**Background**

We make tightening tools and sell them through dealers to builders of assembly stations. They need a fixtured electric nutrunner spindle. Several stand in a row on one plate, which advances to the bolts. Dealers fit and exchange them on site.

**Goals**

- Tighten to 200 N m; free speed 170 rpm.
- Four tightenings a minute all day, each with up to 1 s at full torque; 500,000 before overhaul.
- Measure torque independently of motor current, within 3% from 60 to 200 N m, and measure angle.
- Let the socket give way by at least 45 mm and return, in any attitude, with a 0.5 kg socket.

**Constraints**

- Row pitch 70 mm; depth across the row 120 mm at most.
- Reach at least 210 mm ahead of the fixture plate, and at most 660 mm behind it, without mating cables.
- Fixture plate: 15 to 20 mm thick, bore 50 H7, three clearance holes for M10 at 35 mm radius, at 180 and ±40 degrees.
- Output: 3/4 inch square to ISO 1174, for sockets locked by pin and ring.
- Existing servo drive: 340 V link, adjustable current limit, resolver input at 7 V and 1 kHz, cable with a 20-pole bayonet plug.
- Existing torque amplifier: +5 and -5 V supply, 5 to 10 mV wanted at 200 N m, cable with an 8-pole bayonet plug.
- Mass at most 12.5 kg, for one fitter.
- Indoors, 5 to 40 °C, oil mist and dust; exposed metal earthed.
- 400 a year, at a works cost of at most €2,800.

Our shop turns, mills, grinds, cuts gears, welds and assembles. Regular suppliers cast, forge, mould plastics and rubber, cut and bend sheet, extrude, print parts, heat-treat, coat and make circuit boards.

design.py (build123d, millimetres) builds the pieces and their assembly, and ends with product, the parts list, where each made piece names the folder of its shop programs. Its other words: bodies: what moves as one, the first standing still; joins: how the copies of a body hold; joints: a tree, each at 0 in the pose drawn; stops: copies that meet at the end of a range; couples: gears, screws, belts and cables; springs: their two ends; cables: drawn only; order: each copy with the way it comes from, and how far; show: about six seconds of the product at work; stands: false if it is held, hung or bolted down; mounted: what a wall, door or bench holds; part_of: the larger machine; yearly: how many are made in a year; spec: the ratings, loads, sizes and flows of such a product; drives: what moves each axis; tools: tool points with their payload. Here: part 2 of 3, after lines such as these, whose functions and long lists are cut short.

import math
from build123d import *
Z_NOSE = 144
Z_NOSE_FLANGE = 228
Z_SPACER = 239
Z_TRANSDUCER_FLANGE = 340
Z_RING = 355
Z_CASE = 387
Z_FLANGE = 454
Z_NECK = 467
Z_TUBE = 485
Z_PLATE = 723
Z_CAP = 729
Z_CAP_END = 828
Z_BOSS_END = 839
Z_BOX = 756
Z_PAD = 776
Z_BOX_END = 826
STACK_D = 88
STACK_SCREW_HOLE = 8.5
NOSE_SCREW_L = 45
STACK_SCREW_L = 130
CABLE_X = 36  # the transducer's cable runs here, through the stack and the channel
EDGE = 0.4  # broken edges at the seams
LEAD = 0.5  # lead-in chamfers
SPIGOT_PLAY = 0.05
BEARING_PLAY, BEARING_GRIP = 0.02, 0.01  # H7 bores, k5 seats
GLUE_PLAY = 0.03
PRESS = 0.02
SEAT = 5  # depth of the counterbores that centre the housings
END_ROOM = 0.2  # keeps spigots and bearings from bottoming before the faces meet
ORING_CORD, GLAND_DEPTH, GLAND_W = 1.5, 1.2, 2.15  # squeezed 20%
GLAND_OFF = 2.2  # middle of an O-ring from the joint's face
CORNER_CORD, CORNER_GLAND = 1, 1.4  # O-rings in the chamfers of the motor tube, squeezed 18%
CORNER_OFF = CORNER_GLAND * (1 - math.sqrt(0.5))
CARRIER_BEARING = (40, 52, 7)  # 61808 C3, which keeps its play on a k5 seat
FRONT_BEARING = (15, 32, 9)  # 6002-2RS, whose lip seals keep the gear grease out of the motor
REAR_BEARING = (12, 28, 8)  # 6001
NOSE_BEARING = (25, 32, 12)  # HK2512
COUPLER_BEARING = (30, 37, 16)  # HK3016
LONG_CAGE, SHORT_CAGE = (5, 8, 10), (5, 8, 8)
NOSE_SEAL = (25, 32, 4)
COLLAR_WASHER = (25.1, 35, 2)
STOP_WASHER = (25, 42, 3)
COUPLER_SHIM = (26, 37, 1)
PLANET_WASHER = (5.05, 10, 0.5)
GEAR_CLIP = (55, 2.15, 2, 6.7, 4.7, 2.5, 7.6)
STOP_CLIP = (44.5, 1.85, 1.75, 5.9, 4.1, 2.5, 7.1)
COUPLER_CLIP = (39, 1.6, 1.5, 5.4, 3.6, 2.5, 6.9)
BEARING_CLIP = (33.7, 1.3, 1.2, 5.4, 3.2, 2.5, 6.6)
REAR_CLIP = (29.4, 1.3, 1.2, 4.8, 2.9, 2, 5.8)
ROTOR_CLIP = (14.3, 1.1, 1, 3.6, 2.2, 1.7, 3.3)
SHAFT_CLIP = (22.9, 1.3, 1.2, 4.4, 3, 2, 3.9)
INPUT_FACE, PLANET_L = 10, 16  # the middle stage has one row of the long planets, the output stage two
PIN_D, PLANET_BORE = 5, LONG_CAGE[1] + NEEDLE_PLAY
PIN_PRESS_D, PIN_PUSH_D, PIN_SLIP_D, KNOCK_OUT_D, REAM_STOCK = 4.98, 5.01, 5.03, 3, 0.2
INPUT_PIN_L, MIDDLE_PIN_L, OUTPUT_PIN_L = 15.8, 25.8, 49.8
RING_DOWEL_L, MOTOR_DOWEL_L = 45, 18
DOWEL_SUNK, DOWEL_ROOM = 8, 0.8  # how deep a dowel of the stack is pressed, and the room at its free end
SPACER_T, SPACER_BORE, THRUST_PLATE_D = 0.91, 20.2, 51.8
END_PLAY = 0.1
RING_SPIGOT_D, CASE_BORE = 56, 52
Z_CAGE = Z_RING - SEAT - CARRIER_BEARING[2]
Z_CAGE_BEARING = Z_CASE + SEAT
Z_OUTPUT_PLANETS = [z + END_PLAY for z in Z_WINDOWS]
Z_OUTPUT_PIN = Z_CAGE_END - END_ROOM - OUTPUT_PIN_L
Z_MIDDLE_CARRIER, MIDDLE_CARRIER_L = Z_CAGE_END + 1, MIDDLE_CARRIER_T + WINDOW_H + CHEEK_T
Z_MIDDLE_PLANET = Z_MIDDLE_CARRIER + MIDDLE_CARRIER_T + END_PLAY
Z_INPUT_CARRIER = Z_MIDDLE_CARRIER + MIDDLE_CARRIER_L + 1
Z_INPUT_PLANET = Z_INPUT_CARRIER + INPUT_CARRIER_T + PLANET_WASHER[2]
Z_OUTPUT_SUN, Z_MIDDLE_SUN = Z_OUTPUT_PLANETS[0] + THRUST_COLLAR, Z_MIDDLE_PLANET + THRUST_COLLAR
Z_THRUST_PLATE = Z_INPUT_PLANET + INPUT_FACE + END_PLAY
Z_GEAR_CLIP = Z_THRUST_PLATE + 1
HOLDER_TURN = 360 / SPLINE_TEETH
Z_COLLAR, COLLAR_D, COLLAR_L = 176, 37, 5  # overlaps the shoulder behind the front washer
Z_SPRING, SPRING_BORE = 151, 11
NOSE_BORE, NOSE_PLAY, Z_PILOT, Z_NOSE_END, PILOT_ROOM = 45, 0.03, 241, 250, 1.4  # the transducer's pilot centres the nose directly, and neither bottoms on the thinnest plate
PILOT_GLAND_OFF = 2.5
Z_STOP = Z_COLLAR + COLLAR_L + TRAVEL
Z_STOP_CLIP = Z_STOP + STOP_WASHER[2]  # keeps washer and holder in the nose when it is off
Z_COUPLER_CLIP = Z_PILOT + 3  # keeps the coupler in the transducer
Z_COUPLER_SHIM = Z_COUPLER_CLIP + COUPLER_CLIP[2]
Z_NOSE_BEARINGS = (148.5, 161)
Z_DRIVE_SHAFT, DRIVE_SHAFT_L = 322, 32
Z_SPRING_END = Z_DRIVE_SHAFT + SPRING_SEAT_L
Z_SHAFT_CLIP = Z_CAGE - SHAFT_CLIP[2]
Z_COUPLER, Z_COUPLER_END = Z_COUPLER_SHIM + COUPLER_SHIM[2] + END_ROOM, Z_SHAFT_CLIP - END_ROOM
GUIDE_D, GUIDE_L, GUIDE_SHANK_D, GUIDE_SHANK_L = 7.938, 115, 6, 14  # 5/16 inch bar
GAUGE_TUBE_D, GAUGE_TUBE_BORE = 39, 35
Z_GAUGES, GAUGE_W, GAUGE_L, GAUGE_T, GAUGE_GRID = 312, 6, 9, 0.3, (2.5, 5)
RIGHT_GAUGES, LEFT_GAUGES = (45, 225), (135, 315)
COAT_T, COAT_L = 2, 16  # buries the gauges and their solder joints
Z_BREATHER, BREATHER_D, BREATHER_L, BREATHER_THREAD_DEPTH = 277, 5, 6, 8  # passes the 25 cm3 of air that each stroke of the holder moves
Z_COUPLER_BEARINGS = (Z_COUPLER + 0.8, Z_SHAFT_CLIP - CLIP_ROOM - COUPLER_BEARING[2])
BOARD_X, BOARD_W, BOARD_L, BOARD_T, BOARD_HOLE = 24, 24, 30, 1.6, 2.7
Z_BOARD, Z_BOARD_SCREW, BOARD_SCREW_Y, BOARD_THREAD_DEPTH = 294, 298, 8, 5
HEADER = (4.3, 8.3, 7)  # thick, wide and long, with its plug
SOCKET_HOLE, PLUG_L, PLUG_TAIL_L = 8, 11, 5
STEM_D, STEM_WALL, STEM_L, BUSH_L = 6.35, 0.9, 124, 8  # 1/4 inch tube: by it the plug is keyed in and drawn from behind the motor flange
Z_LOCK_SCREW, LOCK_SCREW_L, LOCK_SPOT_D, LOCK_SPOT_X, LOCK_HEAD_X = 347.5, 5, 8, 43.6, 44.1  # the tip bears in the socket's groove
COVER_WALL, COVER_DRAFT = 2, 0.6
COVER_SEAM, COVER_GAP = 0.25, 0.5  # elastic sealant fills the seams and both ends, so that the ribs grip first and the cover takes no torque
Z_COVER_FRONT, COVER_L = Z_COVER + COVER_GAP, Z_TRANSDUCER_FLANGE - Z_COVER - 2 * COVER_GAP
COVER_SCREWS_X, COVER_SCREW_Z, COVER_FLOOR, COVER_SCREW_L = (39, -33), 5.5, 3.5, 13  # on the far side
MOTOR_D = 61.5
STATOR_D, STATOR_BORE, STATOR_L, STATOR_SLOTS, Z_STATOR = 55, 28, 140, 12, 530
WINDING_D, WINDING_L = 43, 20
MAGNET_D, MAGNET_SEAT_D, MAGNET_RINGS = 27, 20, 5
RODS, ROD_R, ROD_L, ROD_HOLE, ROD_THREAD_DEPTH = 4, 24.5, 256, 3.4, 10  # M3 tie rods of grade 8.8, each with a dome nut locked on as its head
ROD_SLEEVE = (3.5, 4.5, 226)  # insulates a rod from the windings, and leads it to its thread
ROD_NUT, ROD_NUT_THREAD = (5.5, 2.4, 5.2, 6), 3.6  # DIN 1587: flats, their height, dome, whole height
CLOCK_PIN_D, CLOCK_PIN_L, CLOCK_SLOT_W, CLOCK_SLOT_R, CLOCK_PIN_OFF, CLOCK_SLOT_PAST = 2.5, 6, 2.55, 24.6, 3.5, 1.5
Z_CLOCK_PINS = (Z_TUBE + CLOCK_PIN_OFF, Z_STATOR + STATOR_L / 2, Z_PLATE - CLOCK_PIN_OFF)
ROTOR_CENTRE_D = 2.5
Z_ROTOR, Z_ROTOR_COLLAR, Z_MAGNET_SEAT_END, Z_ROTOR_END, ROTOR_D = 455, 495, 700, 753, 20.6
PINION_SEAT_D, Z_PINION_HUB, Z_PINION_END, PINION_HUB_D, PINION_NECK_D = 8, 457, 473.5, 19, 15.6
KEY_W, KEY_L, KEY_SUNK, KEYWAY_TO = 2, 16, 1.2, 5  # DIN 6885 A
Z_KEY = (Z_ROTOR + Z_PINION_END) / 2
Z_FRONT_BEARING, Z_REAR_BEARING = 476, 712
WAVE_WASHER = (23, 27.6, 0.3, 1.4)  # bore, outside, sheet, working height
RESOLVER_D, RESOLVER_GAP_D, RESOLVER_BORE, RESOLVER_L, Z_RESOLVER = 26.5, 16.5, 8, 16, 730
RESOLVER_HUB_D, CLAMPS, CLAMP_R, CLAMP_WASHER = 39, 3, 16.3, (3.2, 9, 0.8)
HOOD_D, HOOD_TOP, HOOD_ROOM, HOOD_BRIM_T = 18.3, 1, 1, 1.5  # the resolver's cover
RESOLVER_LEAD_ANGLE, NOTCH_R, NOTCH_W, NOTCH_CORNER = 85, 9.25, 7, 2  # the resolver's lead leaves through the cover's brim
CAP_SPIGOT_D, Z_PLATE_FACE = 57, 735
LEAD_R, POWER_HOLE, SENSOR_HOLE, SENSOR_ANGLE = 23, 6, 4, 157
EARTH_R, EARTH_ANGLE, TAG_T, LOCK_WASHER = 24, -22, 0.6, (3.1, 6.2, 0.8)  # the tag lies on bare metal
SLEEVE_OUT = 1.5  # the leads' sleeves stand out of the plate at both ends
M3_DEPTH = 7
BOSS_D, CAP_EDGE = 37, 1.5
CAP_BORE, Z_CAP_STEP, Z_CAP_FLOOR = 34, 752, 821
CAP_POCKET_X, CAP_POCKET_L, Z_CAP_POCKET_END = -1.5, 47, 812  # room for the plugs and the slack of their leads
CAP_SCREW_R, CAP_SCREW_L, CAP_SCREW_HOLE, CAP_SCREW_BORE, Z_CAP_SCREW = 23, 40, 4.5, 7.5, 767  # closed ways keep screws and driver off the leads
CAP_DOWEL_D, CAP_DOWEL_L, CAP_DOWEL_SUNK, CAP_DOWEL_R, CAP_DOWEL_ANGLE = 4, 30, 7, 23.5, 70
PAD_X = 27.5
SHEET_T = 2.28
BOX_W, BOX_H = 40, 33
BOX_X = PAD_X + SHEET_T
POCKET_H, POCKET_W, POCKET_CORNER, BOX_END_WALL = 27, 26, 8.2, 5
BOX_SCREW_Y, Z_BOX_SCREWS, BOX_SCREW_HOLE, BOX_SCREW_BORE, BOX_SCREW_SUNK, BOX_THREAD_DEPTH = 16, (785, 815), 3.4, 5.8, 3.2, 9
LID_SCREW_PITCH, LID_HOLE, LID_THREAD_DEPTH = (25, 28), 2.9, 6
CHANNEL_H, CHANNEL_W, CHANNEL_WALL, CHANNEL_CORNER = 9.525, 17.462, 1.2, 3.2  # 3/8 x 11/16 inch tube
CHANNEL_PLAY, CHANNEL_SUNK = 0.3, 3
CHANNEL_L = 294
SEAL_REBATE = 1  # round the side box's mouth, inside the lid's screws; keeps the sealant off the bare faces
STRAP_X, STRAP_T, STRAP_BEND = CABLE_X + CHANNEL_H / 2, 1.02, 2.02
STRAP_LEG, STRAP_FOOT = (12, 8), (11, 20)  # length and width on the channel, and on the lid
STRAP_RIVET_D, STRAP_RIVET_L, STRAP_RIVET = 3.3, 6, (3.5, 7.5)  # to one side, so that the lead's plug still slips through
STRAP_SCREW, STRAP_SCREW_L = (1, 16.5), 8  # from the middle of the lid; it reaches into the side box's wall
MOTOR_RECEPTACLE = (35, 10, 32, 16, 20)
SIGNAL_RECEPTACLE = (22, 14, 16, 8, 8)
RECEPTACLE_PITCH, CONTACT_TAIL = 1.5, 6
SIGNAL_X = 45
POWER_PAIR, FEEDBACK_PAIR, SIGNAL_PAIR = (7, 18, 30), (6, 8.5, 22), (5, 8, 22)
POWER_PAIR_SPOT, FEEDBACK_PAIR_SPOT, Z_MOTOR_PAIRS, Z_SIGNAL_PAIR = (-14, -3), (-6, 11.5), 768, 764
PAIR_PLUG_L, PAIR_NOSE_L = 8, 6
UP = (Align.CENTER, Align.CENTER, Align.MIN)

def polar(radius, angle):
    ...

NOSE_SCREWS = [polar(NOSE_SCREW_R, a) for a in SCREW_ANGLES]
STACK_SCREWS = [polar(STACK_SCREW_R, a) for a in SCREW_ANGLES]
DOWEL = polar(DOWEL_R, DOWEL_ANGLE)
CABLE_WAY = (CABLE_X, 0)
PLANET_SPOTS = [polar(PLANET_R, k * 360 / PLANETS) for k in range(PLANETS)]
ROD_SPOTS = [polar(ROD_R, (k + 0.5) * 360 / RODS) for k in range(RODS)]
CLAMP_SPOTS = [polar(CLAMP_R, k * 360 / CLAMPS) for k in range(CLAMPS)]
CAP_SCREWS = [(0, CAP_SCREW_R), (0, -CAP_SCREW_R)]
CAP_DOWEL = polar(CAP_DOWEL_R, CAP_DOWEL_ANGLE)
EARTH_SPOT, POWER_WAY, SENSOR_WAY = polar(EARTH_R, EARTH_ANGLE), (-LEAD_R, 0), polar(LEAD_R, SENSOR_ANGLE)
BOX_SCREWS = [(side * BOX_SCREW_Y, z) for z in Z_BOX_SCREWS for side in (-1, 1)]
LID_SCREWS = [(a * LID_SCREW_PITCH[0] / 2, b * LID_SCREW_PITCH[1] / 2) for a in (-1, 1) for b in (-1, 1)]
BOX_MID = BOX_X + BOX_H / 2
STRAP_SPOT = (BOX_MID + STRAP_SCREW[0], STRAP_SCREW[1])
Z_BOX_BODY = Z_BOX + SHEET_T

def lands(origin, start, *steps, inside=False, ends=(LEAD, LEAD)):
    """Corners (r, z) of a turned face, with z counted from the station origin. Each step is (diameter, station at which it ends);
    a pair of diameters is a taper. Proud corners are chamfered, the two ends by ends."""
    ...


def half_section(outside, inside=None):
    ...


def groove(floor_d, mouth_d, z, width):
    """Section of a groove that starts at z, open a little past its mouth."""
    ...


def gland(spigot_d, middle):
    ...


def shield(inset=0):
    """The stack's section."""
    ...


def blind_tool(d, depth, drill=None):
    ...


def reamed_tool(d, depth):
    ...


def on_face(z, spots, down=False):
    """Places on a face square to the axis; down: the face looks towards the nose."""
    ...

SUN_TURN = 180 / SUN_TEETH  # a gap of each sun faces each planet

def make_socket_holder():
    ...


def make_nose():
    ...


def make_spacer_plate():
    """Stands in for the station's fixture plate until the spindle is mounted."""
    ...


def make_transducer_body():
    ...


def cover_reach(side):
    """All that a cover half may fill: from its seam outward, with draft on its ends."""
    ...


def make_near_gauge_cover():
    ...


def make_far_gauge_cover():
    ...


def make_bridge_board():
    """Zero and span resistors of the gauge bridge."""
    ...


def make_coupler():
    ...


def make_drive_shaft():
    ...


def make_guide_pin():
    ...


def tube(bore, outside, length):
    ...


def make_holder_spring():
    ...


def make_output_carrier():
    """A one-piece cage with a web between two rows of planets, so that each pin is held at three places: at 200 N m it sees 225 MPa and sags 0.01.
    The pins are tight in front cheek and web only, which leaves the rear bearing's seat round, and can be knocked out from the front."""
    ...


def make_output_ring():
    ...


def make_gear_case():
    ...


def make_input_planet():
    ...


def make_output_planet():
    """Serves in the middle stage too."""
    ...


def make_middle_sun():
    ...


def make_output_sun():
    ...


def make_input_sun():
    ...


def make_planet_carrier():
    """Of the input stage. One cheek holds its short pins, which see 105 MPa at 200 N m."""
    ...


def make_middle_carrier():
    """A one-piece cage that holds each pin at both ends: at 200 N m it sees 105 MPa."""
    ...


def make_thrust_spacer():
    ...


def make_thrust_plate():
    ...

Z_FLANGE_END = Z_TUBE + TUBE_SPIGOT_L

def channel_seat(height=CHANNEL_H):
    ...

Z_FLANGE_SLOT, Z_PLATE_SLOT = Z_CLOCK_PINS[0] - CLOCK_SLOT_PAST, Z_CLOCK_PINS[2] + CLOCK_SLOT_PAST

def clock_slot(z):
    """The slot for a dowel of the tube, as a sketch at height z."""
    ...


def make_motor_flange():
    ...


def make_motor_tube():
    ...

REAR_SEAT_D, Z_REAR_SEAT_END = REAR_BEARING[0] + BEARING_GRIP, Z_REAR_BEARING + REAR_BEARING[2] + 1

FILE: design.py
ROTOR_OUTSIDE = lands(Z_ROTOR, Z_ROTOR, (PINION_SEAT_D + PRESS, Z_PINION_END), (FRONT_BEARING[0] + BEARING_GRIP, Z_FRONT_BEARING + FRONT_BEARING[2]), (19, Z_ROTOR_COLLAR), (ROTOR_D, Z_STATOR),
                      (MAGNET_SEAT_D - GLUE_PLAY, Z_MAGNET_SEAT_END), (15, Z_REAR_BEARING), (REAR_SEAT_D, Z_REAR_SEAT_END), ((REAR_SEAT_D, 11), Z_REAR_SEAT_END + 2), (11, Z_RESOLVER), (RESOLVER_BORE, Z_ROTOR_END))
ROTOR_CENTRES = [(ROTOR_CENTRE_D / 2, 0), (0, ROTOR_CENTRE_D / 2), (0, Z_ROTOR_END - Z_ROTOR - ROTOR_CENTRE_D / 2), (ROTOR_CENTRE_D / 2, Z_ROTOR_END - Z_ROTOR)]
ROTOR_GROOVE = (ROTOR_CLIP[0], FRONT_BEARING[0], Z_FRONT_BEARING - ROTOR_CLIP[2] - Z_ROTOR, ROTOR_CLIP[1])
ROTOR_THREAD_L = 8.5
KEY_FLOOR = PINION_SEAT_D / 2 - KEY_SUNK


def make_rotor_shaft():
    with BuildPart() as shaft:
        revolve(half_section(ROTOR_OUTSIDE, ROTOR_CENTRES), axis=Axis.Z)
        revolve(groove(*ROTOR_GROOVE), axis=Axis.Z, mode=Mode.SUBTRACT)
        with BuildSketch(Plane.YZ.offset(KEY_FLOOR)):
            with Locations((0, Z_KEY - Z_ROTOR)):
                SlotOverall(KEY_L, KEY_W, rotation=90)
        extrude(amount=KEY_W, mode=Mode.SUBTRACT)
    return shaft.part


Z_REAR_CLIP = Z_REAR_BEARING - 0.6 - REAR_CLIP[2]  # the outer ring floats between this ring and the wave washer as the tube warms
Z_PLATE_HUB, Z_PLATE_SPIGOT, Z_RESOLVER_END = Z_REAR_BEARING - 4, Z_PLATE - SEAT, Z_RESOLVER + RESOLVER_L
Z_CLAMPS, Z_HOOD_END = Z_RESOLVER_END + HOOD_BRIM_T, Z_ROTOR_END + HOOD_ROOM + HOOD_TOP
Z_PLATE_END = Z_CLAMPS - END_ROOM  # the brim of the resolver's cover stands proud, so that the clamps bear on it
Z_WAVE_WASHER = Z_REAR_BEARING + REAR_BEARING[2]
PLATE_OUTSIDE = lands(Z_PLATE, Z_PLATE_HUB, (REAR_BEARING[1] + 6, Z_PLATE_SPIGOT), (STATOR_D - SPIGOT_PLAY, Z_PLATE), (MOTOR_D, Z_CAP), (CAP_SPIGOT_D - SPIGOT_PLAY, Z_PLATE_FACE), (RESOLVER_HUB_D, Z_PLATE_END))
PLATE_INSIDE = lands(Z_PLATE, Z_PLATE_HUB, (REAR_BEARING[1] + BEARING_PLAY, Z_WAVE_WASHER + WAVE_WASHER[3]), (WAVE_WASHER[0] - 1, Z_RESOLVER), (RESOLVER_D + SPIGOT_PLAY, Z_PLATE_END), inside=True)
PLATE_GLAND = gland(CAP_SPIGOT_D, Z_CAP + GLAND_OFF - Z_PLATE)
PLATE_GROOVE = (REAR_CLIP[0], REAR_BEARING[1], Z_REAR_CLIP - Z_PLATE, REAR_CLIP[1])


def make_rear_bearing_plate():
    with BuildPart() as plate:
        revolve(half_section(PLATE_OUTSIDE, PLATE_INSIDE), axis=Axis.Z)
        revolve(groove(*PLATE_GLAND), axis=Axis.Z, mode=Mode.SUBTRACT)
        revolve(groove(*PLATE_GROOVE), axis=Axis.Z, mode=Mode.SUBTRACT)
        for spots, d in ((ROD_SPOTS, ROD_HOLE), (CAP_SCREWS, 4)):
            with Locations(*on_face(Z_PLATE_FACE - Z_PLATE, spots)):
                CounterSinkHole(d / 2, d / 2 + LEAD, counter_sink_angle=90)
        for way, d in ((POWER_WAY, POWER_HOLE), (SENSOR_WAY, SENSOR_HOLE)):
            with Locations(way):
                Hole(d / 2)
        with Locations(*on_face(Z_PLATE_FACE - Z_PLATE, [CAP_DOWEL])):
            add(reamed_tool(CAP_DOWEL_D - PRESS, CAP_DOWEL_SUNK), mode=Mode.SUBTRACT)
        extrude(clock_slot(Z_PLATE_SLOT - Z_PLATE), amount=Z_PLATE_SPIGOT - Z_PLATE_SLOT, mode=Mode.SUBTRACT)
        with Locations(*on_face(Z_PLATE_END - Z_PLATE, CLAMP_SPOTS), *on_face(Z_PLATE_FACE - Z_PLATE, [EARTH_SPOT])):
            add(blind_tool(3, M3_DEPTH), mode=Mode.SUBTRACT)
    return plate.part


HOOD_OUTSIDE = lands(Z_RESOLVER_END, Z_RESOLVER_END, (RESOLVER_D, Z_CLAMPS), (HOOD_D, Z_HOOD_END), ends=(0.3, LEAD))
HOOD_INSIDE = lands(Z_RESOLVER_END, Z_RESOLVER_END, (RESOLVER_GAP_D, Z_HOOD_END - HOOD_TOP), inside=True, ends=(0.3, 0))
NOTCH_X = NOTCH_R + NOTCH_W / 2


def make_resolver_cover():
    """Keeps the leads and plugs that lie loose in the cap off the rotor's nut and end. Its brim is centred in the resolver's seat and clamped with the stator."""
    with BuildPart() as cover:
        revolve(half_section(HOOD_OUTSIDE), axis=Axis.Z)
        revolve(half_section(HOOD_INSIDE), axis=Axis.Z, mode=Mode.SUBTRACT)
        with BuildSketch():
            with Locations((NOTCH_X, 0)):
                RectangleRounded(NOTCH_W, NOTCH_W, NOTCH_CORNER)
        extrude(amount=HOOD_BRIM_T, mode=Mode.SUBTRACT)
    return cover.part


CAP_OUTSIDE = lands(Z_CAP, Z_CAP, (MOTOR_D, Z_CAP_END), ends=(EDGE, CAP_EDGE)) + lands(Z_CAP, Z_CAP_END, (BOSS_D, Z_BOSS_END), ends=(0, LEAD))
CAP_INSIDE = lands(Z_CAP, Z_CAP, (CAP_SPIGOT_D, Z_CAP_STEP), (CAP_BORE, Z_CAP_FLOOR), (MOTOR_RECEPTACLE[2], Z_BOSS_END), inside=True, ends=(LEAD, 0))
Z_FLAT = Z_BOX - 0.5
Z_CAP_DOWEL = Z_PLATE_FACE - CAP_DOWEL_SUNK
CAP_DOWEL_HOLE, CAP_DOWEL_DEPTH = CAP_DOWEL_D + PIN_SLIP_D - PIN_D, Z_CAP_DOWEL + CAP_DOWEL_L + DOWEL_ROOM - Z_CAP_STEP


def make_rear_cap():
    with BuildPart() as cap:
        revolve(half_section(CAP_OUTSIDE), axis=Axis.Z)
        with Locations((0, 0, Z_PAD - Z_CAP)):  # pad for the box
            Box(MOTOR_D / 2, BOX_W, Z_BOX_END - Z_PAD, align=(Align.MIN, Align.CENTER, Align.MIN))
        with Locations((PAD_X, 0, Z_FLAT - Z_CAP)):
            Box(MOTOR_D, MOTOR_D, Z_BOSS_END - Z_FLAT, align=(Align.MIN, Align.CENTER, Align.MIN), mode=Mode.SUBTRACT)
        revolve(half_section(CAP_INSIDE), axis=Axis.Z, mode=Mode.SUBTRACT)
        with BuildSketch(Plane.XY.offset(Z_CAP_STEP - Z_CAP)):
            with Locations((CAP_POCKET_X, 0)):
                SlotOverall(CAP_POCKET_L, CAP_BORE)
        extrude(amount=Z_CAP_POCKET_END - Z_CAP_STEP, mode=Mode.SUBTRACT)
        with Locations(*on_face(Z_CAP_END - Z_CAP, CAP_SCREWS)):
            CounterBoreHole(CAP_SCREW_HOLE / 2, CAP_SCREW_BORE / 2, Z_CAP_END - Z_CAP_SCREW, Z_CAP_END - Z_CAP_STEP)
        with Locations(*on_face(Z_CAP_STEP - Z_CAP, [CAP_DOWEL], down=True)):
            add(reamed_tool(CAP_DOWEL_HOLE, CAP_DOWEL_DEPTH), mode=Mode.SUBTRACT)
        with Locations(*[Location((PAD_X, y, z - Z_CAP), (0, 90, 0)) for y, z in BOX_SCREWS]):
            add(blind_tool(3, BOX_THREAD_DEPTH), mode=Mode.SUBTRACT)
    return cap.part


def make_box_base_plate():
    """Lies flat in its own xy, with y along the spindle."""
    with BuildPart() as plate:
        with BuildSketch():
            Rectangle(BOX_W, Z_BOX_END - Z_BOX, align=(Align.CENTER, Align.MIN))
            with Locations(*[(y, z - Z_BOX) for y, z in BOX_SCREWS]):
                Circle(BOX_SCREW_HOLE / 2, mode=Mode.SUBTRACT)
        extrude(amount=SHEET_T)
    return plate.part


BOX_L = Z_BOX_END - Z_BOX_BODY


def seal_rebate():
    with BuildSketch() as rebate:
        RectangleRounded(POCKET_H + 2 * SEAL_REBATE, POCKET_W + 2 * SEAL_REBATE, POCKET_CORNER + SEAL_REBATE)
    return rebate.sketch


def make_side_box():
    with BuildPart() as box:
        Box(BOX_H, BOX_W, BOX_L, align=UP)
        with BuildSketch():
            RectangleRounded(POCKET_H, POCKET_W, POCKET_CORNER)
        extrude(amount=BOX_L - BOX_END_WALL, mode=Mode.SUBTRACT)
        extrude(seal_rebate(), amount=SEAL_REBATE, mode=Mode.SUBTRACT)
        with Locations((SIGNAL_X - BOX_MID, 0)):
            Hole(SIGNAL_RECEPTACLE[2] / 2)
        with Locations(*on_face(0, LID_SCREWS, down=True)):
            add(blind_tool(2.5, LID_THREAD_DEPTH), mode=Mode.SUBTRACT)
        with Locations(*on_face(0, [STRAP_SCREW], down=True)):
            add(blind_tool(3, LID_THREAD_DEPTH), mode=Mode.SUBTRACT)
        with Locations(*[Location((BOX_H / 2, y, z - Z_BOX_BODY), (0, 90, 0)) for y, z in BOX_SCREWS]):
            CounterBoreHole(BOX_SCREW_HOLE / 2, BOX_SCREW_BORE / 2, BOX_SCREW_SUNK)
    return box.part


def make_box_lid():
    with BuildPart() as lid:
        with BuildSketch():
            Rectangle(BOX_H, BOX_W)
            with Locations((CABLE_X - BOX_MID - (BOX_H - CHANNEL_H) / 2, 0)):  # the notch holds the channel
                add(channel_seat(BOX_H), mode=Mode.SUBTRACT)
            with Locations(*LID_SCREWS):
                Circle(LID_HOLE / 2, mode=Mode.SUBTRACT)
            with Locations(STRAP_SCREW):
                Circle(BOX_SCREW_HOLE / 2, mode=Mode.SUBTRACT)
        extrude(amount=SHEET_T)
    return lid.part


def make_cable_channel():
    with BuildPart() as channel:
        with BuildSketch():
            RectangleRounded(CHANNEL_H, CHANNEL_W, CHANNEL_CORNER)
            offset(amount=-CHANNEL_WALL, mode=Mode.SUBTRACT)
        extrude(amount=CHANNEL_L)
        with Locations(Location((CHANNEL_H / 2, STRAP_RIVET[0], Z_BOX - STRAP_RIVET[1] - Z_NECK + CHANNEL_SUNK), (0, 90, 0))):
            Hole(STRAP_RIVET_D / 2, CHANNEL_H / 2)
    return channel.part


def make_earth_strap():
    """Joins the anodised channel to the side box. z = 0 is the lid's face, x = 0 the channel's."""
    (leg, leg_w), (foot, foot_w), bend = STRAP_LEG, STRAP_FOOT, STRAP_BEND
    with BuildPart() as strap:
        with BuildSketch(Plane.XZ.offset(-foot_w)):
            with BuildLine():
                Polyline((0, -bend), (0, -leg), (STRAP_T, -leg), (STRAP_T, -bend))
                CenterArc((bend, -bend), bend - STRAP_T, 90, 90)
                Polyline((bend, -STRAP_T), (foot, -STRAP_T), (foot, 0), (bend, 0))
                CenterArc((bend, -bend), bend, 90, 90)
            make_face()
        extrude(amount=foot_w)
        with Locations((0, leg_w, 0)):  # only the foot reaches past the channel
            Box(bend, foot_w - leg_w, leg, align=(Align.MIN, Align.MIN, Align.MAX), mode=Mode.SUBTRACT)
        with Locations(Location((STRAP_T, STRAP_RIVET[0], -STRAP_RIVET[1]), (0, 90, 0))):
            Hole(STRAP_RIVET_D / 2, 2 * STRAP_T)
        with Locations((STRAP_SPOT[0] - STRAP_X, STRAP_SPOT[1], 0)):
            Hole(BOX_SCREW_HOLE / 2, 2 * STRAP_T)
    return strap.part


def make_plug_stem():
    return tube(STEM_D - 2 * STEM_WALL, STEM_D, STEM_L)


# ---- Bought parts
def make_stator_stack():
    with BuildPart() as stack:
        add(tube(STATOR_BORE, STATOR_D, STATOR_L))
        with PolarLocations(STATOR_BORE / 2, STATOR_SLOTS):  # slot mouths
            Box(2.4, 1.6, STATOR_L, align=UP, mode=Mode.SUBTRACT)
        with BuildSketch():  # grooves for the tie rods' sleeves
            with PolarLocations(ROD_R + 2, RODS, 180 / RODS):
                SlotCenterToCenter(4, ROD_SLEEVE[1] + 0.1)
        extrude(amount=STATOR_L, mode=Mode.SUBTRACT)
        extrude(clock_slot(0), amount=STATOR_L, mode=Mode.SUBTRACT)
    return stack.part


def make_end_winding():
    with BuildPart() as winding:
        add(tube(STATOR_BORE + 3, WINDING_D, WINDING_L))
        chamfer(winding.edges().group_by(Axis.Z)[-1], 1.2)
        with Locations((0, 0, WINDING_L / 4)):
            with PolarLocations(WINDING_D / 2, STATOR_SLOTS, 180 / STATOR_SLOTS + 22.5):  # between the coils
                Box(WINDING_D / 2, 0.8, WINDING_L, align=UP, mode=Mode.SUBTRACT)
    return winding.part


def make_rotor_magnets():
    with BuildPart() as magnets:
        add(tube(MAGNET_SEAT_D, MAGNET_D, STATOR_L))
        for k in range(1, MAGNET_RINGS):  # the joints between the rings show through the sleeve
            revolve(groove(MAGNET_D - 0.6, MAGNET_D, k * STATOR_L / MAGNET_RINGS - 0.25, 0.5), axis=Axis.Z, mode=Mode.SUBTRACT)
    return magnets.part


def make_thermistor():
    with BuildPart() as sensor:
        Box(3, 5, 2.5, align=UP)
    return sensor.part


def make_resolver_stator():
    with BuildPart() as stator:
        revolve(half_section(lands(0, 0, (RESOLVER_D, RESOLVER_L), ends=(0.3, 0)), lands(0, 0, (RESOLVER_GAP_D, RESOLVER_L), inside=True)), axis=Axis.Z)
    return stator.part


def make_resolver_rotor():
    return tube(RESOLVER_BORE + BEARING_PLAY, RESOLVER_GAP_D - 0.6, RESOLVER_L)


def gauge_layer(wide, long, thick, turn=0):
    with BuildPart() as layer:
        add(tube(GAUGE_TUBE_D + 0.04, GAUGE_TUBE_D + 2 * thick, GAUGE_L))
        with BuildSketch(Plane.YZ):
            with Locations((0, GAUGE_L / 2)):
                Rectangle(wide, long, rotation=turn)
        extrude(amount=GAUGE_TUBE_D, mode=Mode.INTERSECT)
    return layer.part


def strain_gauge(hand):
    """hand: 1 for a grid on the right-hand helix, -1 for one on the left-hand helix."""
    with BuildPart() as gauge:
        add(gauge_layer(GAUGE_W, GAUGE_L, GAUGE_T - 0.1))
        add(gauge_layer(*GAUGE_GRID, GAUGE_T, -45 * hand))
    return gauge.part


def make_gauge_coat():
    with BuildPart() as coat:
        add(tube(GAUGE_TUBE_D + 0.04, GAUGE_TUBE_D + 2 * COAT_T, COAT_L))
        with Locations(*[Location((0, 0, COAT_L / 2), (0, 0, a)) for a in RIGHT_GAUGES + LEFT_GAUGES]):
            Box(GAUGE_TUBE_D / 2 + GAUGE_T, GAUGE_W, GAUGE_L, align=(Align.MIN, Align.CENTER, Align.CENTER), mode=Mode.SUBTRACT)
    return coat.part


def make_cover_seal():
    """One bead round the rims of both halves, wiped a little under the surface."""
    with BuildPart() as bead:
        with BuildSketch(Plane.XY.offset(-COVER_GAP)):
            add(shield(0.2))
            add(shield(COVER_WALL), mode=Mode.SUBTRACT)
        extrude(amount=COVER_L + 2 * COVER_GAP)
        for side in (-1, 1):
            add(cover_reach(side), mode=Mode.SUBTRACT)
    return bead.part


def make_lid_seal():
    with BuildPart() as bead:
        extrude(seal_rebate(), amount=SEAL_REBATE)
        with BuildSketch():
            RectangleRounded(POCKET_H, POCKET_W, POCKET_CORNER)
        extrude(amount=SEAL_REBATE, mode=Mode.SUBTRACT)
    return bead.part


def channel_bead(seat, length):
    """Sealant between the channel and the seat of one of its ends."""
    with BuildPart() as bead:
        with BuildSketch():
            add(seat)
            RectangleRounded(CHANNEL_H, CHANNEL_W, CHANNEL_CORNER, mode=Mode.SUBTRACT)
        extrude(amount=length)
    return bead.part


def make_front_channel_seal():
    return channel_bead(channel_seat(), CHANNEL_SUNK)


def make_rear_channel_seal():
    """Fills the lid's notch down to the base plate."""
    with BuildSketch() as notch:
        with Locations(((CHANNEL_H - BOX_H) / 2, 0)):
            add(channel_seat(BOX_H))
        with Locations((BOX_X - CABLE_X, 0)):
            Rectangle(BOX_H, BOX_W, align=(Align.MAX, Align.CENTER), mode=Mode.SUBTRACT)
    return channel_bead(notch.sketch, SHEET_T)


def make_breather():
    with BuildPart() as plug:
        revolve(half_section(lands(0, -BREATHER_L, (BREATHER_D, 0), ends=(LEAD, EDGE))), axis=Axis.Z)
        with BuildSketch():
            RegularPolygon(BREATHER_D / 4, 6, major_radius=False)
        extrude(amount=-BREATHER_L / 2, mode=Mode.SUBTRACT)
    return plug.part


def make_board_connector():
    with BuildPart() as header:
        Box(*HEADER, align=(Align.MIN, Align.CENTER, Align.MIN))
    return header.part


def make_transducer_socket():
    length = Z_RING - Z_TRANSDUCER_FLANGE
    with BuildPart() as socket:
        revolve(half_section(lands(0, 0, (SOCKET_HOLE - 0.1, length))), axis=Axis.Z)
        revolve(groove(2 * (LOCK_HEAD_X - LOCK_SCREW_L - CABLE_X), SOCKET_HOLE, Z_LOCK_SCREW - Z_TRANSDUCER_FLANGE - 2.1, 4.2), axis=Axis.Z, mode=Mode.SUBTRACT)
        with BuildSketch(Plane.XY.offset(length)):  # keyed mouth
            Circle(2.8)
            split(bisect_by=Plane.YZ.offset(-2.2))
        extrude(amount=-4, mode=Mode.SUBTRACT)
    return socket.part


def make_transducer_plug():
    with BuildPart() as plug:
        revolve(half_section(lands(0, 0, (SOCKET_HOLE - 0.4, PLUG_L), (STEM_D - 2 * STEM_WALL - 0.05, PLUG_L + PLUG_TAIL_L), ends=(LEAD, 0.3))), axis=Axis.Z)
        with BuildSketch():
            Circle(2.8)
            split(bisect_by=Plane.YZ.offset(-2.2))
        extrude(amount=-3.8)
    return plug.part


def make_cable_bush():
    """Bonded on the stem. The channel's end stands on it, and so keeps the plug home."""
    with BuildPart() as bush:
        revolve(half_section(lands(0, 0, (STACK_SCREW_HOLE + 0.3, BUSH_L), ends=(LEAD, 0)), lands(0, 0, (STEM_D + 0.05, BUSH_L), inside=True, ends=(0, 0))), axis=Axis.Z)
    return bush.part


def pair_nose(thick, wide, play=0):
    """The keyed section that enters an in-line socket."""
    with BuildSketch(Plane.XY.offset(PAIR_PLUG_L)) as nose:
        Rectangle(thick - 2 + play, wide - 2 + play)
        chamfer(nose.vertices().group_by(Axis.X)[0], 0.8)
    return nose.sketch


def pair_plug(thick, wide, _):
    with BuildPart() as plug:
        Box(thick, wide, PAIR_PLUG_L, align=UP)
        extrude(pair_nose(thick, wide), amount=PAIR_NOSE_L)
        with Locations((thick / 2, 0, 2)):  # latch
            Box(1, 3, PAIR_PLUG_L + 2, align=(Align.MIN, Align.CENTER, Align.MIN))
    return plug.part


def pair_socket(thick, wide, long):
    with BuildPart() as socket:
        with Locations((0, 0, PAIR_PLUG_L)):
            Box(thick, wide, long - PAIR_PLUG_L, align=UP)
        extrude(pair_nose(thick, wide, 0.1), amount=PAIR_NOSE_L + END_ROOM, mode=Mode.SUBTRACT)
    return socket.part


def receptacle_shell(shell_d, shell_l, thread_d, thread_l, poles):
    """z = 0 is the face that seats on the housing."""
    with BuildPart() as shell:
        revolve(half_section(lands(0, -thread_l, (thread_d, 0), (shell_d, shell_l)), lands(0, -thread_l, (thread_d - 4, 1), (shell_d - 4, shell_l), inside=True, ends=(0, LEAD))), axis=Axis.Z)
        for k in range(3):  # bayonet studs
            with Locations(Rot(0, 0, 120 * k) * Location((shell_d / 2 - 1, 0, shell_l - 5), (0, 90, 0))):
                Cylinder(shell_d / 18, 1 + shell_d / 25, align=UP)
        with Locations((0, shell_d / 2 - 2, 2)):  # keyway
            Box(2.5, 2, shell_l, align=UP, mode=Mode.SUBTRACT)
    return shell.part


def contact_spots(thread_d, poles):
    outer = thread_d / 2 - 4.2 - poles // 20 * 0.8
    rings = {20: ((outer, 12), (outer / 2, 7), (0, 1)), 8: ((outer, 7), (0, 1))}[poles]
    return [polar(r, k * 360 / n) for r, n in rings for k in range(n)]


def receptacle_insert(shell_d, shell_l, thread_d, thread_l, poles):
    with BuildPart() as insert:
        with Locations((0, 0, -thread_l)):
            Cylinder(thread_d / 2 - 2, thread_l + 1, align=UP)
    return insert.part


def receptacle_contacts(shell_d, shell_l, thread_d, thread_l, poles):
    with BuildPart() as contacts:
        with Locations(*contact_spots(thread_d, poles)):
            with Locations((0, 0, -thread_l - CONTACT_TAIL)):
                Cylinder(0.8, thread_l + CONTACT_TAIL + shell_l - 2, align=UP)
    return contacts.part


def receptacle_inside(*sizes):
    with BuildPart() as inside:
        add(receptacle_insert(*sizes))
        add(receptacle_contacts(*sizes))
    return inside.part


def make_earth_tag():
    with BuildPart() as tag:
        with BuildSketch():
            with Locations((0, -2.5)):
                SlotCenterToCenter(5, 5.6, rotation=90)
            Circle(1.6, mode=Mode.SUBTRACT)
        extrude(amount=TAG_T)
        with Locations((0, -5.6, 0)):  # crimp barrel, bent up
            Cylinder(1.5, 6, align=UP)
    return tag.part


def bearing_inner(bore, outside, width):
    with BuildPart() as ring:
        revolve(half_section(lands(0, 0, (bore + 0.32 * (outside - bore), width), ends=(0, 0)), lands(0, 0, (bore, width), inside=True, ends=(0.3, 0.3))), axis=Axis.Z)
    return ring.part


def bearing_outer(bore, outside, width):
    """With its balls, and its seals or shields."""
    with BuildPart() as ring:
        revolve(half_section(lands(0, 0, (outside, width), ends=(0.3, 0.3))), axis=Axis.Z)
        Hole((bore + 0.32 * (outside - bore) + 0.1) / 2)
        for z in (0, width - 0.3):
            with Locations((0, 0, z)):
                Cylinder((outside - 0.32 * (outside - bore)) / 2, 0.3, align=UP, mode=Mode.SUBTRACT)
    return ring.part


def needle_cup(bore, outside, width):
    with BuildPart() as cup:
        Cylinder(outside / 2, width, align=UP)
        fillet(cup.edges().filter_by(GeomType.CIRCLE), 0.8)
        with Locations((0, 0, 1)):
            Cylinder(outside / 2 - 1, width - 2, align=UP, mode=Mode.SUBTRACT)
        Hole(bore / 2 + 0.5)
    return cup.part


def needles(bore, race, width, count):
    """Caged needles between a shaft of that bore and the race."""
    needle, middle = (race - bore) / 2, (race + bore) / 4
    with BuildPart() as cage:
        with Locations((0, 0, END_PLAY)):
            add(tube(2 * middle - 0.4 * needle, 2 * middle + 0.5 * needle, width - 2 * END_PLAY))
        with Locations((0, 0, width / 2)):
            with PolarLocations(middle, count):
                Cylinder(needle / 2 - 0.005, width - 1.6)
    return cage.part


def cup_needles(bore, outside, width):
    with BuildPart() as cage:
        with Locations((0, 0, 1)):
            add(needles(bore, outside - 2, width - 2, 24))
    return cage.part


def make_nose_seal():
    r, big, w = NOSE_SEAL[0] / 2, NOSE_SEAL[1] / 2, NOSE_SEAL[2]
    with BuildPart() as seal:
        revolve(half_section([(big - 0.3, 0), (big, 0.4), (big, w)], [(big - 1.2, 0), (big - 1.2, w - 1.2), (r + 1.5, w - 1.2), (r + 0.7, 0.4), (r, 0.6), (r, 1.2), (r + 0.9, w)]), axis=Axis.Z)
    return seal.part


def o_ring(spigot_d):
    """As it sits in its gland."""
    with BuildPart() as ring:
        Torus((spigot_d - GLAND_DEPTH) / 2, ORING_CORD / 2)
    return ring.part


def make_tube_o_ring():
    """As it sits in the corner between a spigot and its face."""
    with BuildPart() as ring:
        Torus(STATOR_D / 2 + CORNER_OFF, CORNER_CORD / 2)
    return ring.part


def lead_sleeve(hole):
    return tube(hole - 0.8, hole + 0.1, Z_PLATE_FACE - Z_PLATE_SPIGOT + 2 * SLEEVE_OUT)


def make_earth_lock_washer():
    with BuildPart() as washer:
        add(tube(*LOCK_WASHER))
        Box(LOCK_WASHER[1], 0.5, LOCK_WASHER[2], align=(Align.MIN, Align.CENTER, Align.MIN), mode=Mode.SUBTRACT)
    return washer.part


def bore_clip(groove_d, _, thick, lug, back, hole, gap):
    outer = groove_d / 2
    reach, across = outer - lug + hole, gap / 2 + hole
    turn = math.asin(across / reach)
    with BuildPart() as clip:
        with BuildSketch():
            Circle(outer + back)
            with Locations((0, -0.2 * back)):
                Circle(outer - 0.8 * back, mode=Mode.SUBTRACT)
            with Locations(Rot(0, 0, math.degrees(turn)) * Pos(-gap / 4, -outer)):
                Rectangle(2 * hole + gap / 2, 2 * lug)
            mirror(about=Plane.YZ)
            Circle(outer, mode=Mode.INTERSECT)
            Rectangle(gap, 2 * outer, align=(Align.CENTER, Align.MAX), mode=Mode.SUBTRACT)
            with Locations(*[(side * across, -reach * math.cos(turn)) for side in (-1, 1)]):
                Circle(hole / 2, mode=Mode.SUBTRACT)
        extrude(amount=thick)
    return clip.part


def shaft_clip(groove_d, _, thick, lug, back, hole, gap):
    inner, across = groove_d / 2, gap / 2 + hole
    with BuildPart() as clip:
        with BuildSketch():
            with Locations((0, 0.2 * back)):
                Circle(inner + 0.8 * back)
            with Locations((-across, -0.6 * inner), (across, -0.6 * inner)):
                Rectangle(2 * hole, inner + lug, align=(Align.CENTER, Align.MAX))
            Circle(inner + lug, mode=Mode.INTERSECT)
            Circle(inner, mode=Mode.SUBTRACT)
            Rectangle(gap, inner + 2 * lug, align=(Align.CENTER, Align.MAX), mode=Mode.SUBTRACT)
            with Locations(*[(side * across, -math.sqrt((inner + lug - hole) ** 2 - across**2)) for side in (-1, 1)]):
                Circle(hole / 2, mode=Mode.SUBTRACT)
        extrude(amount=thick)
    return clip.part


def make_wave_washer():
    bore, outside, sheet, high = WAVE_WASHER
    rims = [Edge.make_spline([(*polar(d / 2, a), (high - sheet) / 2 * (1 + math.cos(math.radians(3 * a)))) for a in range(0, 360, 10)], periodic=True) for d in (bore, outside)]
    with BuildPart() as washer:
        extrude(Face.make_surface_from_curves(*rims), amount=sheet, dir=(0, 0, 1))
    return washer.part


def dowel(length, d=PIN_D):
    with BuildPart() as pin:
        revolve(half_section([(0.46 * d, 0), (d / 2, 0.16 * d), (d / 2, length - 0.06 * d), (0.44 * d, length)]), axis=Axis.Z)
    return pin.part


def roller(length):
    with BuildPart() as pin:
        Cylinder(PIN_D / 2, length, align=UP)
        fillet(pin.edges().filter_by(GeomType.CIRCLE), EDGE)
    return pin.part


def make_key():
    with BuildPart() as key:
        with BuildSketch():
            SlotOverall(KEY_L, KEY_W)
        extrude(amount=KEY_W)
        chamfer(key.faces().sort_by(Axis.Z)[0].edges() + key.faces().sort_by(Axis.Z)[-1].edges(), 0.2)
    return key.part


SCREW_HEADS = {2.5: (4.5, 2), 3: (5.5, 2.5), 4: (7, 3), 8: (13, 6), 10: (16, 8)}  # ISO 4762: head, key


def screw(d, length, head, key, socket_from):
    """head: corners (r, z) of the head; the shank points down from z = 0."""
    tip, high = min(0.12 * d, 0.6), head[-1][1]
    with BuildPart() as bolt:
        revolve(half_section([(d / 2 - tip, -length), (d / 2, tip - length), (d / 2, 0), *head]), axis=Axis.Z)
        with BuildSketch(Plane.XY.offset(socket_from)):
            RegularPolygon(key / 2, 6, major_radius=False)
        extrude(amount=high, mode=Mode.SUBTRACT)
    return bolt.part


def cap_screw(d, length):
    r, key = SCREW_HEADS[d][0] / 2, SCREW_HEADS[d][1]
    return screw(d, length, [(r, 0), (r, 0.9 * d), (r - 0.09 * d, d)], key, 0.45 * d)


def make_strap_rivet():
    """Fills its hole; drawn before its tail is set."""
    r = STRAP_RIVET_D / 2
    with BuildPart() as rivet:
        revolve(half_section([(r, -STRAP_RIVET_L), (r, 0), (3.25, 0), (3.1, 0.5), (1.8, 0.9)]), axis=Axis.Z)
    return rivet.part


def make_lid_screw():
    return screw(2.5, 6, [(2.35, 0), (2.35, 0.25), (2.1, 0.65), (1.6, 1.1), (1, 1.4)], 1.5, 0.5)


def make_cover_screw():
    with BuildPart() as bolt:
        revolve(half_section([(0.3, -COVER_SCREW_L), (1.45, 2.3 - COVER_SCREW_L), (1.45, 0), (2.75, 0), (2.75, 1.4), (1.8, 2.4)]), axis=Axis.Z)
        with Locations((0, 0, 1.1)):
            for turn in (0, 90):
                Box(3, 0.7, 2, rotation=(0, 0, turn), align=UP, mode=Mode.SUBTRACT)
    return bolt.part


def nut(d, flats, high):
    with BuildPart() as hexagon:
        with BuildSketch():
            RegularPolygon(flats / 2, 6, major_radius=False)
            Circle(d / 2, mode=Mode.SUBTRACT)
        extrude(amount=high)
    return hexagon.part


def make_tie_rod_nut():
    flats, high, dome, whole = ROD_NUT
    with BuildPart() as head:
        add(nut(3, flats, high))
        with Locations((0, 0, high)):
            Cylinder(dome / 2, whole - high, align=UP)
        fillet(head.edges().group_by(Axis.Z)[-1], dome / 2 - 0.2)
        Cylinder(3 / 2, ROD_NUT_THREAD, align=UP, mode=Mode.SUBTRACT)
    return head.part


def make_tie_rod():
    with BuildPart() as rod:
        revolve(half_section(lands(0, -ROD_L, (3, 0), ends=(0.35, 0.35))), axis=Axis.Z)
    return rod.part


def at(z, spot=(0, 0), turn=0):
    return Location((*spot, z), (0, 0, turn))


def outward(x, y, z):
    """A place whose z points to +x and whose y runs up the spindle."""
    return Plane((x, y, z), x_dir=(0, 1, 0), z_dir=(1, 0, 0)).location


Z_HEADER = Z_BOARD + BOARD_L - 5
Z_WINDING_END = Z_STATOR + STATOR_L + WINDING_L
THERMISTOR_SPOT = polar((STATOR_BORE + 3 + WINDING_D) / 4, SENSOR_ANGLE - 14)
OUTPUT_PLANETS = [(z, spot) for z in Z_OUTPUT_PLANETS for spot in PLANET_SPOTS]
FLIP = Rot(180, 0, 0)

if __name__ == "__main__":
    input_planet, long_planet = make_input_planet(), make_output_planet()
    long_cage, short_cage, planet_washer = needles(*LONG_CAGE, 8), needles(*SHORT_CAGE, 8), tube(*PLANET_WASHER)
    short_pin, middle_pin, long_pin, clock_pin = roller(INPUT_PIN_L), roller(MIDDLE_PIN_L), roller(OUTPUT_PIN_L), dowel(CLOCK_PIN_L, CLOCK_PIN_D)
    spacer, winding, right_gauge, left_gauge = make_thrust_spacer(), make_end_winding(), strain_gauge(1), strain_gauge(-1)
    carrier_inner, carrier_outer = bearing_inner(*CARRIER_BEARING), bearing_outer(*CARRIER_BEARING)
    nose_cup, nose_needles = needle_cup(*NOSE_BEARING), cup_needles(*NOSE_BEARING)
    coupler_cup, coupler_needles = needle_cup(*COUPLER_BEARING), cup_needles(*COUPLER_BEARING)
    nose_screw, stack_screw, cap_bolt, box_screw = cap_screw(10, NOSE_SCREW_L), cap_screw(8, STACK_SCREW_L), cap_screw(4, CAP_SCREW_L), cap_screw(3, 40)
    small_screw, board_screw, lid_screw, cover_screw = cap_screw(3, 6), cap_screw(2.5, 6), make_lid_screw(), make_cover_screw()
    rod, rod_nut, clamp_washer, ring_seal = make_tie_rod(), make_tie_rod_nut(), tube(*CLAMP_WASHER), o_ring(RING_SPIGOT_D)
    tube_seal, rod_sleeve = make_tube_o_ring(), tube(*ROD_SLEEVE)

    assembly = Compound(children=[
        at(Z_PILOT) * make_transducer_body(),  # Transducer body-1
        *[at(Z_GAUGES - GAUGE_L / 2, turn=a) * right_gauge for a in RIGHT_GAUGES],  # Strain gauge
        *[at(Z_GAUGES - GAUGE_L / 2, turn=a) * left_gauge for a in LEFT_GAUGES],  # Left-hand strain gauge
        at(Z_GAUGES - COAT_L / 2) * make_gauge_coat(),  # Gauge coat-1
        outward(BOARD_X, 0, Z_BOARD) * make_bridge_board(),  # Bridge board-1
        at(Z_HEADER, (BOARD_X + BOARD_T, 0)) * make_board_connector(),  # Board connector-1
        *[outward(BOARD_X + BOARD_T, side * BOARD_SCREW_Y, Z_BOARD_SCREW) * board_screw for side in (-1, 1)],  # Board screw
        at(Z_TRANSDUCER_FLANGE, CABLE_WAY) * make_transducer_socket(),  # Transducer socket-1
        at(Z_RING, CABLE_WAY) * make_transducer_plug(),  # Transducer plug-1
        at(Z_RING + PLUG_L, CABLE_WAY) * make_plug_stem(),  # Plug stem-1
        outward(LOCK_HEAD_X, 0, Z_LOCK_SCREW) * cap_screw(4, LOCK_SCREW_L),  # Lock screw-1
        at(Z_COVER_FRONT) * make_near_gauge_cover(),  # Near gauge cover-1
        at(Z_COVER_FRONT) * make_far_gauge_cover(),  # Far gauge cover-1
        at(Z_COVER_FRONT) * make_cover_seal(),  # Cover seal-1
        *[Location((x, COVER_FLOOR, Z_COVER_FRONT + COVER_SCREW_Z), (-90, 0, 0)) * cover_screw for x in COVER_SCREWS_X],  # Cover screw
        outward(STACK_D / 2 - EDGE, 0, Z_BREATHER) * make_breather(),  # Breather-1
        *[at(z) * coupler_cup for z in Z_COUPLER_BEARINGS],  # Coupler bearing cup
        *[at(z) * coupler_needles for z in Z_COUPLER_BEARINGS],  # Coupler bearing needles
        at(Z_COUPLER) * make_coupler(),  # Coupler-1
        at(Z_COUPLER_SHIM) * tube(*COUPLER_SHIM),  # Coupler shim-1
        at(Z_COUPLER_CLIP) * bore_clip(*COUPLER_CLIP),  # Coupler circlip-1
        at(Z_SPACER) * make_spacer_plate(),  # Spacer plate-1
        at(Z_PILOT + PILOT_GLAND_OFF) * o_ring(NOSE_BORE),  # Pilot O-ring-1
        at(Z_NOSE) * make_nose(),  # Nose-1
        *[at(Z_NOSE_FLANGE, spot) * FLIP * nose_screw for spot in NOSE_SCREWS],  # Nose screw
        at(Z_NOSE + 0.3) * make_nose_seal(),  # Nose seal-1
        *[at(z) * nose_cup for z in Z_NOSE_BEARINGS],  # Nose bearing cup
        *[at(z) * nose_needles for z in Z_NOSE_BEARINGS],  # Nose bearing needles
        at(Z_COLLAR - COLLAR_WASHER[2]) * tube(*COLLAR_WASHER),  # Collar washer-1
        at(Z_STOP) * tube(*STOP_WASHER),  # Stop washer-1
        at(Z_STOP_CLIP) * bore_clip(*STOP_CLIP),  # Stop circlip-1
        at(0, turn=HOLDER_TURN) * make_socket_holder(),  # Socket holder-1
        at(Z_SPRING) * make_holder_spring(),  # Holder spring-1
        at(Z_SPRING_END - GUIDE_L) * make_guide_pin(),  # Guide pin-1
        at(Z_DRIVE_SHAFT) * make_drive_shaft(),  # Drive shaft-1
        at(Z_SHAFT_CLIP) * shaft_clip(*SHAFT_CLIP),  # Drive shaft circlip-1
        at(Z_CAGE) * make_output_carrier(),  # Output carrier-1
        *[at(z) * carrier_inner for z in (Z_CAGE, Z_CAGE_BEARING)],  # Carrier bearing inner ring
        *[at(z) * carrier_outer for z in (Z_CAGE, Z_CAGE_BEARING)],  # Carrier bearing outer ring
        *[at(Z_OUTPUT_PIN, spot) * long_pin for spot in PLANET_SPOTS],  # Output planet pin
        *[at(z, spot) * long_planet for z, spot in OUTPUT_PLANETS],  # Output planet
        *[at(z + k * SHORT_CAGE[2], spot) * short_cage for z, spot in OUTPUT_PLANETS for k in range(2)],  # Output needle cage
        at(Z_RING) * make_output_ring(),  # Output ring-1
        at(Z_RING - DOWEL_SUNK, DOWEL) * dowel(RING_DOWEL_L),  # Ring dowel-1
        *[at(z) * ring_seal for z in (Z_RING - GLAND_OFF, Z_CASE + GLAND_OFF)],  # Ring O-ring
        at(Z_CASE) * make_gear_case(),  # Gear case-1
        at(Z_FLANGE + DOWEL_SUNK, DOWEL) * FLIP * dowel(MOTOR_DOWEL_L),  # Motor dowel-1
        at(Z_OUTPUT_SUN, turn=SUN_TURN) * make_output_sun(),  # Output sun-1
        at(Z_MIDDLE_SUN, turn=SUN_TURN) * make_middle_sun(),  # Middle sun-1
        at(Z_MIDDLE_CARRIER) * make_middle_carrier(),  # Middle carrier-1
        at(Z_INPUT_CARRIER) * make_planet_carrier(),  # Planet carrier-1
        *[at(z - SPACER_T) * spacer for z in (Z_MIDDLE_CARRIER, Z_INPUT_CARRIER)],  # Thrust spacer
        *[at(Z_INPUT_PLANET - PLANET_WASHER[2], spot) * planet_washer for spot in PLANET_SPOTS],  # Planet washer
        *[at(Z_MIDDLE_CARRIER + (MIDDLE_CARRIER_L - MIDDLE_PIN_L) / 2, spot) * middle_pin for spot in PLANET_SPOTS],  # Middle planet pin
        *[at(Z_MIDDLE_PLANET, spot) * long_planet for spot in PLANET_SPOTS],  # Middle planet
        *[at(Z_MIDDLE_PLANET + k * SHORT_CAGE[2], spot) * short_cage for spot in PLANET_SPOTS for k in range(2)],  # Middle needle cage
        *[at(Z_INPUT_PLANET + INPUT_FACE - END_ROOM - INPUT_PIN_L, spot) * short_pin for spot in PLANET_SPOTS],  # Input planet pin
        *[at(Z_INPUT_PLANET, spot) * input_planet for spot in PLANET_SPOTS],  # Input planet
        *[at(Z_INPUT_PLANET, spot) * long_cage for spot in PLANET_SPOTS],  # Input needle cage
        at(Z_THRUST_PLATE) * make_thrust_plate(),  # Thrust plate-1
        at(Z_GEAR_CLIP) * bore_clip(*GEAR_CLIP),  # Gear circlip-1
        at(Z_FLANGE) * make_motor_flange(),  # Motor flange-1
        at(Z_FLANGE - GLAND_OFF) * o_ring(CASE_BORE),  # Flange O-ring-1
        *[at(Z_NECK, spot) * stack_screw for spot in STACK_SCREWS],  # Stack screw
        at(Z_INPUT_PLANET, turn=SUN_TURN) * make_input_sun(),  # Input sun-1
        at(Z_ROTOR, turn=SUN_TURN) * make_rotor_shaft(),  # Rotor shaft-1
        at(Z_KEY, polar(KEY_FLOOR, SUN_TURN), SUN_TURN) * Rot(0, 90, 0) * make_key(),  # Sun key-1
        at(Z_FRONT_BEARING) * bearing_inner(*FRONT_BEARING),  # Front bearing inner ring-1
        at(Z_FRONT_BEARING) * bearing_outer(*FRONT_BEARING),  # Front bearing outer ring-1
        at(Z_FRONT_BEARING - BEARING_CLIP[2]) * bore_clip(*BEARING_CLIP),  # Bearing circlip-1
        at(Z_FRONT_BEARING - ROTOR_CLIP[2]) * shaft_clip(*ROTOR_CLIP),  # Rotor circlip-1
        at(Z_STATOR) * make_rotor_magnets(),  # Rotor magnets-1
        at(Z_TUBE) * make_motor_tube(),  # Motor tube-1
        *[outward(MOTOR_D / 2 - END_PLAY - CLOCK_PIN_L, 0, z) * clock_pin for z in Z_CLOCK_PINS],  # Tube dowel
        *[at(z) * tube_seal for z in (Z_TUBE + CORNER_OFF, Z_PLATE - CORNER_OFF)],  # Tube O-ring
        at(Z_STATOR) * make_stator_stack(),  # Stator stack-1
        *[place * winding for place in (at(Z_STATOR) * FLIP, at(Z_STATOR + STATOR_L))],  # End winding
        at(Z_WINDING_END, THERMISTOR_SPOT, SENSOR_ANGLE - 14) * make_thermistor(),  # Thermistor-1
        *[at(Z_FLANGE_END + LEAD, spot) * rod_sleeve for spot in ROD_SPOTS],  # Rod sleeve
        *[at(Z_PLATE_FACE + ROD_NUT_THREAD - END_ROOM, spot) * rod for spot in ROD_SPOTS],  # Tie rod
        *[at(Z_PLATE_FACE, spot) * rod_nut for spot in ROD_SPOTS],  # Tie rod nut
        at(Z_REAR_BEARING) * bearing_inner(*REAR_BEARING),  # Rear bearing inner ring-1
        at(Z_REAR_BEARING) * bearing_outer(*REAR_BEARING),  # Rear bearing outer ring-1
        at(Z_REAR_CLIP) * bore_clip(*REAR_CLIP),  # Rear circlip-1
        at(Z_WAVE_WASHER) * make_wave_washer(),  # Wave washer-1
        at(Z_PLATE) * make_rear_bearing_plate(),  # Rear bearing plate-1
        at(Z_CAP + GLAND_OFF) * o_ring(CAP_SPIGOT_D),  # Cap O-ring-1
        at(Z_RESOLVER) * make_resolver_stator(),  # Resolver stator-1
        at(Z_RESOLVER) * make_resolver_rotor(),  # Resolver rotor-1
        at(Z_RESOLVER_END) * nut(8, 13, 4),  # Resolver nut-1
        at(Z_RESOLVER_END, turn=RESOLVER_LEAD_ANGLE) * make_resolver_cover(),  # Resolver cover-1
        *[at(Z_CLAMPS, spot) * clamp_washer for spot in CLAMP_SPOTS],  # Resolver clamp washer
        *[at(Z_CLAMPS + CLAMP_WASHER[2], spot) * small_screw for spot in CLAMP_SPOTS],  # Resolver clamp screw
        at(Z_PLATE_FACE, EARTH_SPOT, EARTH_ANGLE + 186) * make_earth_tag(),  # Earth tag-1
        at(Z_PLATE_FACE + TAG_T, EARTH_SPOT) * make_earth_lock_washer(),  # Earth lock washer-1
        at(Z_PLATE_FACE + TAG_T + LOCK_WASHER[2], EARTH_SPOT) * small_screw,  # Earth screw-1
        at(Z_PLATE_SPIGOT - SLEEVE_OUT, POWER_WAY) * lead_sleeve(POWER_HOLE),  # Phase lead sleeve-1
        at(Z_PLATE_SPIGOT - SLEEVE_OUT, SENSOR_WAY) * lead_sleeve(SENSOR_HOLE),  # Sensor lead sleeve-1
        at(Z_CAP_DOWEL, CAP_DOWEL) * dowel(CAP_DOWEL_L, CAP_DOWEL_D),  # Cap dowel-1
        at(Z_MOTOR_PAIRS, POWER_PAIR_SPOT) * pair_plug(*POWER_PAIR),  # Power plug-1
        at(Z_MOTOR_PAIRS, POWER_PAIR_SPOT) * pair_socket(*POWER_PAIR),  # Power socket-1
        at(Z_MOTOR_PAIRS, FEEDBACK_PAIR_SPOT) * pair_plug(*FEEDBACK_PAIR),  # Feedback plug-1
        at(Z_MOTOR_PAIRS, FEEDBACK_PAIR_SPOT) * pair_socket(*FEEDBACK_PAIR),  # Feedback socket-1
        at(Z_CAP) * make_rear_cap(),  # Rear cap-1
        *[at(Z_CAP_SCREW, spot) * cap_bolt for spot in CAP_SCREWS],  # Cap screw
        at(Z_BOSS_END) * receptacle_shell(*MOTOR_RECEPTACLE),  # Motor receptacle shell-1
        at(Z_BOSS_END) * receptacle_inside(*MOTOR_RECEPTACLE),  # Motor receptacle insert-1
        outward(PAD_X, 0, Z_BOX) * make_box_base_plate(),  # Box base plate-1
        at(Z_BOX_BODY, (BOX_MID, 0)) * make_side_box(),  # Side box-1
        *[outward(BOX_X + BOX_H - BOX_SCREW_SUNK, y, z) * box_screw for y, z in BOX_SCREWS],  # Box screw
        at(Z_BOX, (BOX_MID, 0)) * make_box_lid(),  # Box lid-1
        *[at(Z_BOX, (BOX_MID + x, y)) * FLIP * lid_screw for x, y in LID_SCREWS],  # Lid screw
        at(Z_BOX_END, (SIGNAL_X, 0)) * receptacle_shell(*SIGNAL_RECEPTACLE),  # Signal receptacle shell-1
        at(Z_BOX_END, (SIGNAL_X, 0)) * receptacle_inside(*SIGNAL_RECEPTACLE),  # Signal receptacle insert-1
        at(Z_SIGNAL_PAIR, CABLE_WAY) * pair_plug(*SIGNAL_PAIR),  # Signal plug-1
        at(Z_SIGNAL_PAIR, CABLE_WAY) * pair_socket(*SIGNAL_PAIR),  # Signal socket-1
        at(Z_NECK - CHANNEL_SUNK - BUSH_L, CABLE_WAY) * make_cable_bush(),  # Cable bush-1
        at(Z_NECK - CHANNEL_SUNK, CABLE_WAY) * make_cable_channel(),  # Cable channel-1
        at(Z_NECK - CHANNEL_SUNK, CABLE_WAY) * make_front_channel_seal(),  # Front channel seal-1
        at(Z_BOX, CABLE_WAY) * make_rear_channel_seal(),  # Rear channel seal-1
        at(Z_BOX_BODY, (BOX_MID, 0)) * make_lid_seal(),  # Lid seal-1
        at(Z_BOX, (STRAP_X, 0)) * make_earth_strap(),  # Earth strap-1
        outward(STRAP_X + STRAP_T, STRAP_RIVET[0], Z_BOX - STRAP_RIVET[1]) * make_strap_rivet(),  # Strap rivet-1
        at(Z_BOX - STRAP_T - LOCK_WASHER[2], STRAP_SPOT) * make_earth_lock_washer(),  # Earth lock washer-2
        at(Z_BOX - STRAP_T - LOCK_WASHER[2], STRAP_SPOT) * FLIP * cap_screw(3, STRAP_SCREW_L),  # Strap screw-1
    ])


# ---- The product
def made(name, material, finish, **more):
    return {name: {"folder": name.lower().replace(" ", "_"), "material": material, "finish": finish, **more}}
